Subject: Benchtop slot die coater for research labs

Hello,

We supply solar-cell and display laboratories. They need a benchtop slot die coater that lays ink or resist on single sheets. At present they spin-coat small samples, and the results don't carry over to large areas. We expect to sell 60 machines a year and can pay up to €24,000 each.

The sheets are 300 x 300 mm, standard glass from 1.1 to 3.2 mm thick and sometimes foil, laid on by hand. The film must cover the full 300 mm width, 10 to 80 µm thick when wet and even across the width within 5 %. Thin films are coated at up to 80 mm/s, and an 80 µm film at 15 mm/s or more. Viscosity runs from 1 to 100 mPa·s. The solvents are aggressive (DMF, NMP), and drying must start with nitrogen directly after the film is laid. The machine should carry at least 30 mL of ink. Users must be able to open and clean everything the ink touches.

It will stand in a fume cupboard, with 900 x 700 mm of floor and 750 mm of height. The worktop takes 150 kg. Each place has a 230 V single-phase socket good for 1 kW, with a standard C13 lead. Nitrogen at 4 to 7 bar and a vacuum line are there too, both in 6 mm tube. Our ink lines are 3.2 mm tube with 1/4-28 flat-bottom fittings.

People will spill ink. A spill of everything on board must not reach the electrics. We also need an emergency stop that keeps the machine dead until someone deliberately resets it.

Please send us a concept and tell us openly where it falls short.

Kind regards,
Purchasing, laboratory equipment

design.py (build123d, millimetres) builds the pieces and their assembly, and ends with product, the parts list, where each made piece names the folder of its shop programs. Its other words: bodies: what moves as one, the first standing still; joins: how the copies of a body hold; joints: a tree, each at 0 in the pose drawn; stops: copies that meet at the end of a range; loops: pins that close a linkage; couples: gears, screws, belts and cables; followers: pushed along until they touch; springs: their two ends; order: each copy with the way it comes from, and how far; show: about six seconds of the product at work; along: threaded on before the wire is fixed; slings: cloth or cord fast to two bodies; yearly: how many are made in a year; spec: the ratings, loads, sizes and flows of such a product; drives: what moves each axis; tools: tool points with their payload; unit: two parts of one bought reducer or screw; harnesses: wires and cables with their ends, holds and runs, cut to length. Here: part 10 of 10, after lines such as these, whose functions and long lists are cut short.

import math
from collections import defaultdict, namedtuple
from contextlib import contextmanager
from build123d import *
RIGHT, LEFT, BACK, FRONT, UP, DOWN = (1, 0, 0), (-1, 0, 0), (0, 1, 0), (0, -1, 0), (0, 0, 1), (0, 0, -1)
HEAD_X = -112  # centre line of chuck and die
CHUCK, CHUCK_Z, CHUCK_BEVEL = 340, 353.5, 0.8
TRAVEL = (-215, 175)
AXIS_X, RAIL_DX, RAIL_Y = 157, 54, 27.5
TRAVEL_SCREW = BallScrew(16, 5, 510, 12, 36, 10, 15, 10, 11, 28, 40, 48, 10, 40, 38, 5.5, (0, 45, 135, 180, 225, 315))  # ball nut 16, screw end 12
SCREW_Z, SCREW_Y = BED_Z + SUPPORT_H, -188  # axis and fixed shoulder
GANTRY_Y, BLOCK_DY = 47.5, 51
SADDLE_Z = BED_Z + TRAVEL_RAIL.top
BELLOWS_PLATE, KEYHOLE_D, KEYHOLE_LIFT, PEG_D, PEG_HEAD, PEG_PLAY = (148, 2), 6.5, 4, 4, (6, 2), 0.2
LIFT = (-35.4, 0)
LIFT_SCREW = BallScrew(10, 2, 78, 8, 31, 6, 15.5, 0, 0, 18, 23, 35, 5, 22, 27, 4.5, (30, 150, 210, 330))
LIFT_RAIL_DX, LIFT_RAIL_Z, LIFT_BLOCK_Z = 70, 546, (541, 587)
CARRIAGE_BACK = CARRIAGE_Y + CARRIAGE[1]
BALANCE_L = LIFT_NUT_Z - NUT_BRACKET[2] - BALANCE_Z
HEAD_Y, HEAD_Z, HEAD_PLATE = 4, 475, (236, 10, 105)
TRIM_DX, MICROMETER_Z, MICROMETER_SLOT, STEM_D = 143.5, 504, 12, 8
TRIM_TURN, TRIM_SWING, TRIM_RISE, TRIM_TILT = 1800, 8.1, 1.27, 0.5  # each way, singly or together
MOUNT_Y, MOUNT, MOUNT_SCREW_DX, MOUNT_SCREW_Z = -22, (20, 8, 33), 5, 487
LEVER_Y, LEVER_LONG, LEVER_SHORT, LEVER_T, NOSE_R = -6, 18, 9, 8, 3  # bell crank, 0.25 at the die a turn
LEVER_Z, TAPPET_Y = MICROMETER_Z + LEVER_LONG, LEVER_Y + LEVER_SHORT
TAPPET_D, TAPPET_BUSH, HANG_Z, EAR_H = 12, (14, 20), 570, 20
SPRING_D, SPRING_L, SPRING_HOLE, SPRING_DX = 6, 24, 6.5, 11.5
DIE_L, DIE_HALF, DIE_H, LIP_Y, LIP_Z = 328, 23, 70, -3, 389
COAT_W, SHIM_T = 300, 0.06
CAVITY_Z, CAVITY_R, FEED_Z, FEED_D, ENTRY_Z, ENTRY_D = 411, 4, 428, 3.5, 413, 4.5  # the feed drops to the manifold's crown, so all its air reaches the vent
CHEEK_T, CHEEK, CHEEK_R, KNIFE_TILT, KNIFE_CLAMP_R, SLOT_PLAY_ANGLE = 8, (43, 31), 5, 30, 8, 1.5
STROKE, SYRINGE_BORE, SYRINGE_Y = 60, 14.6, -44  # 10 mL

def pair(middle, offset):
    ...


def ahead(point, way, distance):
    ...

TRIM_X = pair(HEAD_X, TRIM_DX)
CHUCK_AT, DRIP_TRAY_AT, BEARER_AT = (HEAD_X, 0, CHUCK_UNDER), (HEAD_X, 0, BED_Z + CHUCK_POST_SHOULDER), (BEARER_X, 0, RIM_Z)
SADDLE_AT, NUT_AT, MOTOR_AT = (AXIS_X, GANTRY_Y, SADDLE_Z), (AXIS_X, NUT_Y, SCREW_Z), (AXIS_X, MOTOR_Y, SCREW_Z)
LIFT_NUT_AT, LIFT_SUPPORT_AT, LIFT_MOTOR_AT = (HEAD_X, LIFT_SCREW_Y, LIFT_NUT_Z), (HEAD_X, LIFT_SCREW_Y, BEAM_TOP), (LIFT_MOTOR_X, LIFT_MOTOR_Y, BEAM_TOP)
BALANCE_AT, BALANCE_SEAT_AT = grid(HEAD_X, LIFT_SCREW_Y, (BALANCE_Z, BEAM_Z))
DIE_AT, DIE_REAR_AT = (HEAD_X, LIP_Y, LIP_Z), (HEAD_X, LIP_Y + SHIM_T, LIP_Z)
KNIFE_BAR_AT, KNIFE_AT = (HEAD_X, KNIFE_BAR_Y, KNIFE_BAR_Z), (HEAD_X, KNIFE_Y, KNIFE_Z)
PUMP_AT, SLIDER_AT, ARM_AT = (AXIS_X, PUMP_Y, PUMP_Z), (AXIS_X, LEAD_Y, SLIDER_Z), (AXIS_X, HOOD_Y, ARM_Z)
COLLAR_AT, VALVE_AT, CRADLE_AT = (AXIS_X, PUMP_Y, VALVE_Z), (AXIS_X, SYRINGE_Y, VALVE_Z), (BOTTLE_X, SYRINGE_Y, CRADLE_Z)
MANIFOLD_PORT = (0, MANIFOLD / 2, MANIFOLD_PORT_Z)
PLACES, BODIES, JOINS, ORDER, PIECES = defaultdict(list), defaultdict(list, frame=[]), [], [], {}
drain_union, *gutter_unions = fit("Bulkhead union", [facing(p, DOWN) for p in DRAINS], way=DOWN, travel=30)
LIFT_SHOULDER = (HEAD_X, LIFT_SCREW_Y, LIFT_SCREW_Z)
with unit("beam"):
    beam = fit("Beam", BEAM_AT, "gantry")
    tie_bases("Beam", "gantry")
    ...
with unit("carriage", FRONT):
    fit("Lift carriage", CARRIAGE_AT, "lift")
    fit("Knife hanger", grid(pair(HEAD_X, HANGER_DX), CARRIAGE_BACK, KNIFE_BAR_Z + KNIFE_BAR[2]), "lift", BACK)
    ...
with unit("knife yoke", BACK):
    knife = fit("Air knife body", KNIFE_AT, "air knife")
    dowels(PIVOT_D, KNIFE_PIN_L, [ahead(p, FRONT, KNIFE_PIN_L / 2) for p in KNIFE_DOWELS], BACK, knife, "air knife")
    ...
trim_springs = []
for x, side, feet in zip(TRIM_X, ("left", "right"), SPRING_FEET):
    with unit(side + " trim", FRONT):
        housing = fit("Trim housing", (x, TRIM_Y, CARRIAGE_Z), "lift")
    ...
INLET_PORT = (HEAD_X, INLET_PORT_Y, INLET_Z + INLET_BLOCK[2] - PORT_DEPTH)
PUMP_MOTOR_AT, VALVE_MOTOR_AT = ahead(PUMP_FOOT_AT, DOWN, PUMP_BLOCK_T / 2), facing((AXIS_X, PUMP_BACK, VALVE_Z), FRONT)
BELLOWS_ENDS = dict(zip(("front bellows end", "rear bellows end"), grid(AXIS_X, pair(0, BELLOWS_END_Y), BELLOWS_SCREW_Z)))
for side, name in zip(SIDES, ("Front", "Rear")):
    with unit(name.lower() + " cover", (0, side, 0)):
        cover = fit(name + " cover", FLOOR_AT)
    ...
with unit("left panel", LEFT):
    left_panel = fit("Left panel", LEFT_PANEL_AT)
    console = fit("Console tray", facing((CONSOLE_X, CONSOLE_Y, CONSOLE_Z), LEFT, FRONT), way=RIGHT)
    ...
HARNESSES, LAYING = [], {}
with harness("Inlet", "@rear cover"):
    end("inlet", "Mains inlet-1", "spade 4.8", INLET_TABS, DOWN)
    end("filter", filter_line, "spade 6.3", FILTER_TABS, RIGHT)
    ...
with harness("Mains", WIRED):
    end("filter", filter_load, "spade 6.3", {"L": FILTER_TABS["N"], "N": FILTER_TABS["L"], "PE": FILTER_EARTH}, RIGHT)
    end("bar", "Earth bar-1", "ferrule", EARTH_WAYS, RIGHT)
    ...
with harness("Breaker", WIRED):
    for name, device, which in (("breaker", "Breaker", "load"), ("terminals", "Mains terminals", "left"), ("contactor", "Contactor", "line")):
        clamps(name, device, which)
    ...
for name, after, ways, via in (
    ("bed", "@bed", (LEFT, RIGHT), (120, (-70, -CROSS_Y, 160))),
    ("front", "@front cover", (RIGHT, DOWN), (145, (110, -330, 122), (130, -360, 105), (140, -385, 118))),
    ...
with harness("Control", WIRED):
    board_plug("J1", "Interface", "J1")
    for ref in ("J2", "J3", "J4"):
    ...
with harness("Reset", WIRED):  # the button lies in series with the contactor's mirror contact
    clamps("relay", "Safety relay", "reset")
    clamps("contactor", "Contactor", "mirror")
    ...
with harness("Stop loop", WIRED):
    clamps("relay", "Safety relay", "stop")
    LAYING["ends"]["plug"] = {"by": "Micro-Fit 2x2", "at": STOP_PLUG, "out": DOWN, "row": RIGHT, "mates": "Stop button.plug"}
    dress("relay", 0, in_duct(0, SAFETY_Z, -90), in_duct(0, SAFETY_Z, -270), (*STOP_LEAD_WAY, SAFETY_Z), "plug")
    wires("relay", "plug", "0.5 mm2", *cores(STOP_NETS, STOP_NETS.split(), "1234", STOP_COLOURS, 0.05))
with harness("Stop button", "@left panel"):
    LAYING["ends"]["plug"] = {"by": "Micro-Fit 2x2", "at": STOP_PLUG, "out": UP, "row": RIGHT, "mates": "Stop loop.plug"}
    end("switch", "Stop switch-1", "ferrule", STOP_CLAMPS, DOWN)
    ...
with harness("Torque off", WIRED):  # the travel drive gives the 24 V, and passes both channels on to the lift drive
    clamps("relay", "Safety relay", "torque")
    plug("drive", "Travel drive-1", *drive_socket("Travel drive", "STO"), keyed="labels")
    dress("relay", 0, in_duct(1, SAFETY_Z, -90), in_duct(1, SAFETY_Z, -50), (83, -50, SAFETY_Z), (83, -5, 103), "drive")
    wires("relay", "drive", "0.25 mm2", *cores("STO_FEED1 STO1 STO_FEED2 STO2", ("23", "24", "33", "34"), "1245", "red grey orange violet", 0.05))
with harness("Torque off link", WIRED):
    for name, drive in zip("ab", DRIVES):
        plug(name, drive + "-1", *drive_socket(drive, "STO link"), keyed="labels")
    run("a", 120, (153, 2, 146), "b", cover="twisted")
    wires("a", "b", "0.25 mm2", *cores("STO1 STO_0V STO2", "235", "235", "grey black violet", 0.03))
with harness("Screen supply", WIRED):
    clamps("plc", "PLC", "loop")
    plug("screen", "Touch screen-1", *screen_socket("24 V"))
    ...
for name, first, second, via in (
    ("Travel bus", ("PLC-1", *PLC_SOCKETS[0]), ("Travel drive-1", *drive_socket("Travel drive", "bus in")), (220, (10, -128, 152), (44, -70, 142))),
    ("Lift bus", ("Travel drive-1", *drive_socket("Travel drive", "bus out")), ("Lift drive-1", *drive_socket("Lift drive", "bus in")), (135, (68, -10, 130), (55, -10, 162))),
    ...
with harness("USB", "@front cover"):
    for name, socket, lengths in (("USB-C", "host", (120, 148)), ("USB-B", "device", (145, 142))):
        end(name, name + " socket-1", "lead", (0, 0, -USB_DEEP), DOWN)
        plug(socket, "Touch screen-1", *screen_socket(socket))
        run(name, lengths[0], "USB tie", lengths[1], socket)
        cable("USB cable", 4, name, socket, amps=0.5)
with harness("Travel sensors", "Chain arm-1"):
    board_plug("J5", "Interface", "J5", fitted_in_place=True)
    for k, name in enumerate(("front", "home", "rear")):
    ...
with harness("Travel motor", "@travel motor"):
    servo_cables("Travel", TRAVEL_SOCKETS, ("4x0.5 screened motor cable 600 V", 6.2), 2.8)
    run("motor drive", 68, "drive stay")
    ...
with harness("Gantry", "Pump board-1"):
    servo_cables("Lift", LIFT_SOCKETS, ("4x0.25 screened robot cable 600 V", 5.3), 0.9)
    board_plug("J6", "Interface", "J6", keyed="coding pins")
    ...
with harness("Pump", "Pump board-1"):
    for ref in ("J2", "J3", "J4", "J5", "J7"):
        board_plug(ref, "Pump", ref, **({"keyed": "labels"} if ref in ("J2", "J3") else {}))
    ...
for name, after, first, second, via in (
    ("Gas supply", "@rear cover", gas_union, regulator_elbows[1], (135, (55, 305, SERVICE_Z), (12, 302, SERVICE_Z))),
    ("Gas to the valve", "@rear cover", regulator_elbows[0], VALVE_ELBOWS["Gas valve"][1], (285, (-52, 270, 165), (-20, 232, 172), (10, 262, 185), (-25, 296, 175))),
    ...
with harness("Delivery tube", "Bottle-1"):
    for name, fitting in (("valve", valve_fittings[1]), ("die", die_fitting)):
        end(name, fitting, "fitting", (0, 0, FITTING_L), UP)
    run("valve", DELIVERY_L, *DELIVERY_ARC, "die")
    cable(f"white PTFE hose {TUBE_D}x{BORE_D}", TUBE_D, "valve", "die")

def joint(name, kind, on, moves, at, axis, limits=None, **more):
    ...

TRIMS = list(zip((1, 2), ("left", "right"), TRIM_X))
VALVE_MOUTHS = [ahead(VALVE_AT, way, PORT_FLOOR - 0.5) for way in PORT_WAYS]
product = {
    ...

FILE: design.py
    "joints": [
        joint("travel", "slide", "frame", "gantry", (AXIS_X, GANTRY_Y, SADDLE_Z), BACK, TRAVEL),
        joint("travel screw", "hinge", "frame", "travel screw", (AXIS_X, SCREW_Y, SCREW_Z), BACK),
        joint("lift", "slide", "gantry", "lift", (HEAD_X, CARRIAGE_BACK, LIFT_RAIL_Z), UP, LIFT),
        joint("lift screw", "hinge", "gantry", "lift screw", LIFT_SHOULDER, UP),
        joint("lift rotor", "hinge", "gantry", "lift rotor", LIFT_MOTOR_AT, UP),
        joint("plunger", "slide", "gantry", "plunger", SLIDER_AT, UP, (-STROKE, 0)),
        joint("pump screw", "hinge", "gantry", "pump screw", PUMP_MOTOR_AT, UP),
        joint("valve", "hinge", "gantry", "valve rotor", VALVE_AT, FRONT, (0, 120)),
        *[joint(side + " micrometer", "screw", "lift", side + " thimble", (x, MOUNT_Y, MICROMETER_Z), BACK, pair(0, TRIM_TURN), pitch=0.5) for _, side, x in TRIMS],
        *[joint(side + " lever", "hinge", "lift", side + " lever", (x, LEVER_Y, LEVER_Z), RIGHT, pair(0, TRIM_SWING)) for _, side, x in TRIMS],
        *[joint(side + " tappet", "slide", "lift", side + " tappet", (x, TAPPET_Y, HANG_Z), UP, pair(0, TRIM_RISE)) for _, side, x in TRIMS],
        joint("die tilt", "hinge", "left tappet", "die", (TRIM_X[0], HEAD_Y, HANG_Z), BACK, pair(0, TRIM_TILT)),
        joint("knife angle", "hinge", "lift", "air knife", KNIFE_AT, RIGHT, (0, KNIFE_TILT), holds_by=knife_clamp),
        *[joint(name + " button", "slide", "frame", name + " button", at, RIGHT, (0, 4)) for name, at in BUTTONS.items()],
        *[joint(body, "slide", "frame", body, at, UP, (0, KEYHOLE_LIFT), lifts_off=True) for body, at in BELLOWS_ENDS.items()],
    ],
    "loops": [{"between": ["die", "right tappet"], "type": "slot", "at": (TRIM_X[1], HEAD_Y, HANG_Z), "axis": BACK, "along": RIGHT}],
    "followers": [
        *[{"joint": side + " lever", "between": [f"Trim lever-{n}", f"Micrometer thimble-{n}"], "toward": -1} for n, side, _ in TRIMS],
        *[{"joint": side + " tappet", "between": [f"Tappet-{n}", f"Trim lever-{n}"], "toward": -1} for n, side, _ in TRIMS],
    ],
    "couples": [
        {"follows": "travel screw", "drive": "travel", "ratio": -360 / TRAVEL_SCREW.lead, "between": ["Travel screw-1", "Travel nut-1"], "unit": True},
        {"follows": "lift screw", "drive": "lift", "ratio": -360 / LIFT_SCREW.lead, "between": ["Lift screw-1", "Lift nut-1"], "unit": True},
        {"follows": "lift rotor", "drive": "lift screw", "between": ["Motor pulley-1", "Screw pulley-1"], "belt": "Lift belt-1"},
        {"follows": "pump screw", "drive": "plunger", "ratio": -180, "between": ["Pump lead screw-1", "Pump nut-1"], "unit": True},
    ],
    "stops": [{"joint": "lift", "at": LIFT[0], "between": stop_screw + stop_pin}],
    "springs": [
        *[{"copy": name, "from": ["lift", p], "to": ["die", ahead(p, UP, SPRING_L)]} for name, p in trim_springs],
        {"copy": balance_spring, "from": ["gantry", BALANCE_AT], "to": ["lift", ahead(BALANCE_AT, UP, BALANCE_L)]},
    ],
    "slings": [[name, body, "gantry"] for name, body in zip(("Front bellows-1", "Rear bellows-1"), BELLOWS_ENDS)],
    "drives": [  # what motor and screw can give; the controller stops travel and lift at 140 N above their load, to spare a hand
        {"joint": "travel", "by": ["Travel motor-1", "Travel motor shaft-1"], "rated": 1400, "peak": 4200, "speed": 100, "brake": False},
        {"joint": "lift", "by": ["Lift motor-1", "Lift motor shaft-1"], "rated": 850, "peak": 2400, "speed": 20, "brake": True},
        {"joint": "plunger", "by": ["Pump motor-1", "Pump lead screw-1"], "rated": 200, "peak": 300, "speed": 3, "brake": False},
        {"joint": "valve", "by": ["Valve motor-1", "Valve motor shaft-1"], "rated": 0.3, "peak": 0.42, "speed": 480, "brake": False},
    ],
    "tools": [{"on": "Die front-1", "at": DIE_AT, "payload_kg": 0.02}, {"on": "Chuck-1", "at": (HEAD_X, 0, CHUCK_Z), "payload_kg": 0.75}],  # the charge of liquid; a glass sheet 300 x 300 x 3.2
    "harnesses": HARNESSES,
    "order": ORDER,
    "show": [
        {"move": {"valve": 120}, "seconds": 0.3},
        {"move": {"plunger": -STROKE, "travel": COAT_W / 2 - LIP_Y}, "seconds": 1.5},
        {"move": {"valve": 0, "lift": -34}, "seconds": 0.8},
        {"move": {"travel": -COAT_W / 2 - LIP_Y, "plunger": 0}, "seconds": 3, "steady": True},
        {"move": {"travel": TRAVEL[0], "lift": 0}, "seconds": 0.7},
        {"move": {"travel": 0}, "seconds": 1.2},
    ],
    "spec": {
        "size": [800, 585, 660], "grams": 128000,
        "volts": 230, "watts": 800,
        "mates": [
            ["Bed-1", "rail bed 20"], ["Bed-1", "BK 12 base"], ["Saddle-1", "square block 20 table"], ["Nut housing-1", "nut housing 16"],
            ["Motor bracket-1", "servo 60 input", MOTOR_AT, FRONT], ["Lift motor plate-1", "servo 40 input", LIFT_MOTOR_AT, DOWN],
            ["Pump foot block-1", "NEMA 17 mount"], ["Vacuum manifold-1", "G1/8 port"], ["Console tray-1", "22 hole"],
            [gas_union, "push-in 6"], [vacuum_union, "push-in 6"], [drain_union, "push-in 6"], ["Left panel-1", "22 hole"], ["Travel screw-1", "screw end 12"],
        ],
        "work": [
            {"drive": "travel", "by": "motor", "out": "travel", "travel": TRAVEL[1] - TRAVEL[0], "newtons": 100, "rated": 1400},
            {"drive": "plunger", "by": "motor", "out": "plunger", "travel": STROKE, "newtons": 100, "rated": 200},  # 6 bar in the syringe
        ],
        "loads": [{"in": "Die front-1", "bar": 6}, {"in": "Air knife body-1", "bar": 7}],
        "flows": [
            {"of": "solvent", "bar": 6, "in": VALVE_MOUTHS[2], "out": VALVE_MOUTHS[1], "open": {"valve": 0}, "shut": {"valve": 120}, "bore": 1},
            {"of": "solvent", "bar": 1, "in": VALVE_MOUTHS[0], "out": VALVE_MOUTHS[2], "open": {"valve": 120}, "shut": {"valve": 0}, "bore": 1},
            {"of": "solvent", "bar": 6, "in": ahead(INLET_PORT, DOWN, 1), "out": (HEAD_X + COAT_W / 2 - 2 * CAVITY_R, LIP_Y - CAVITY_R / 2, CAVITY_Z), "bore": 1},
            {"of": "vacuum", "in": (HEAD_X, 0, CHUCK_Z - 2), "out": ahead(CHUCK_AT, MANIFOLD_PORT, 1), "bore": 3},
        ],
    },
}
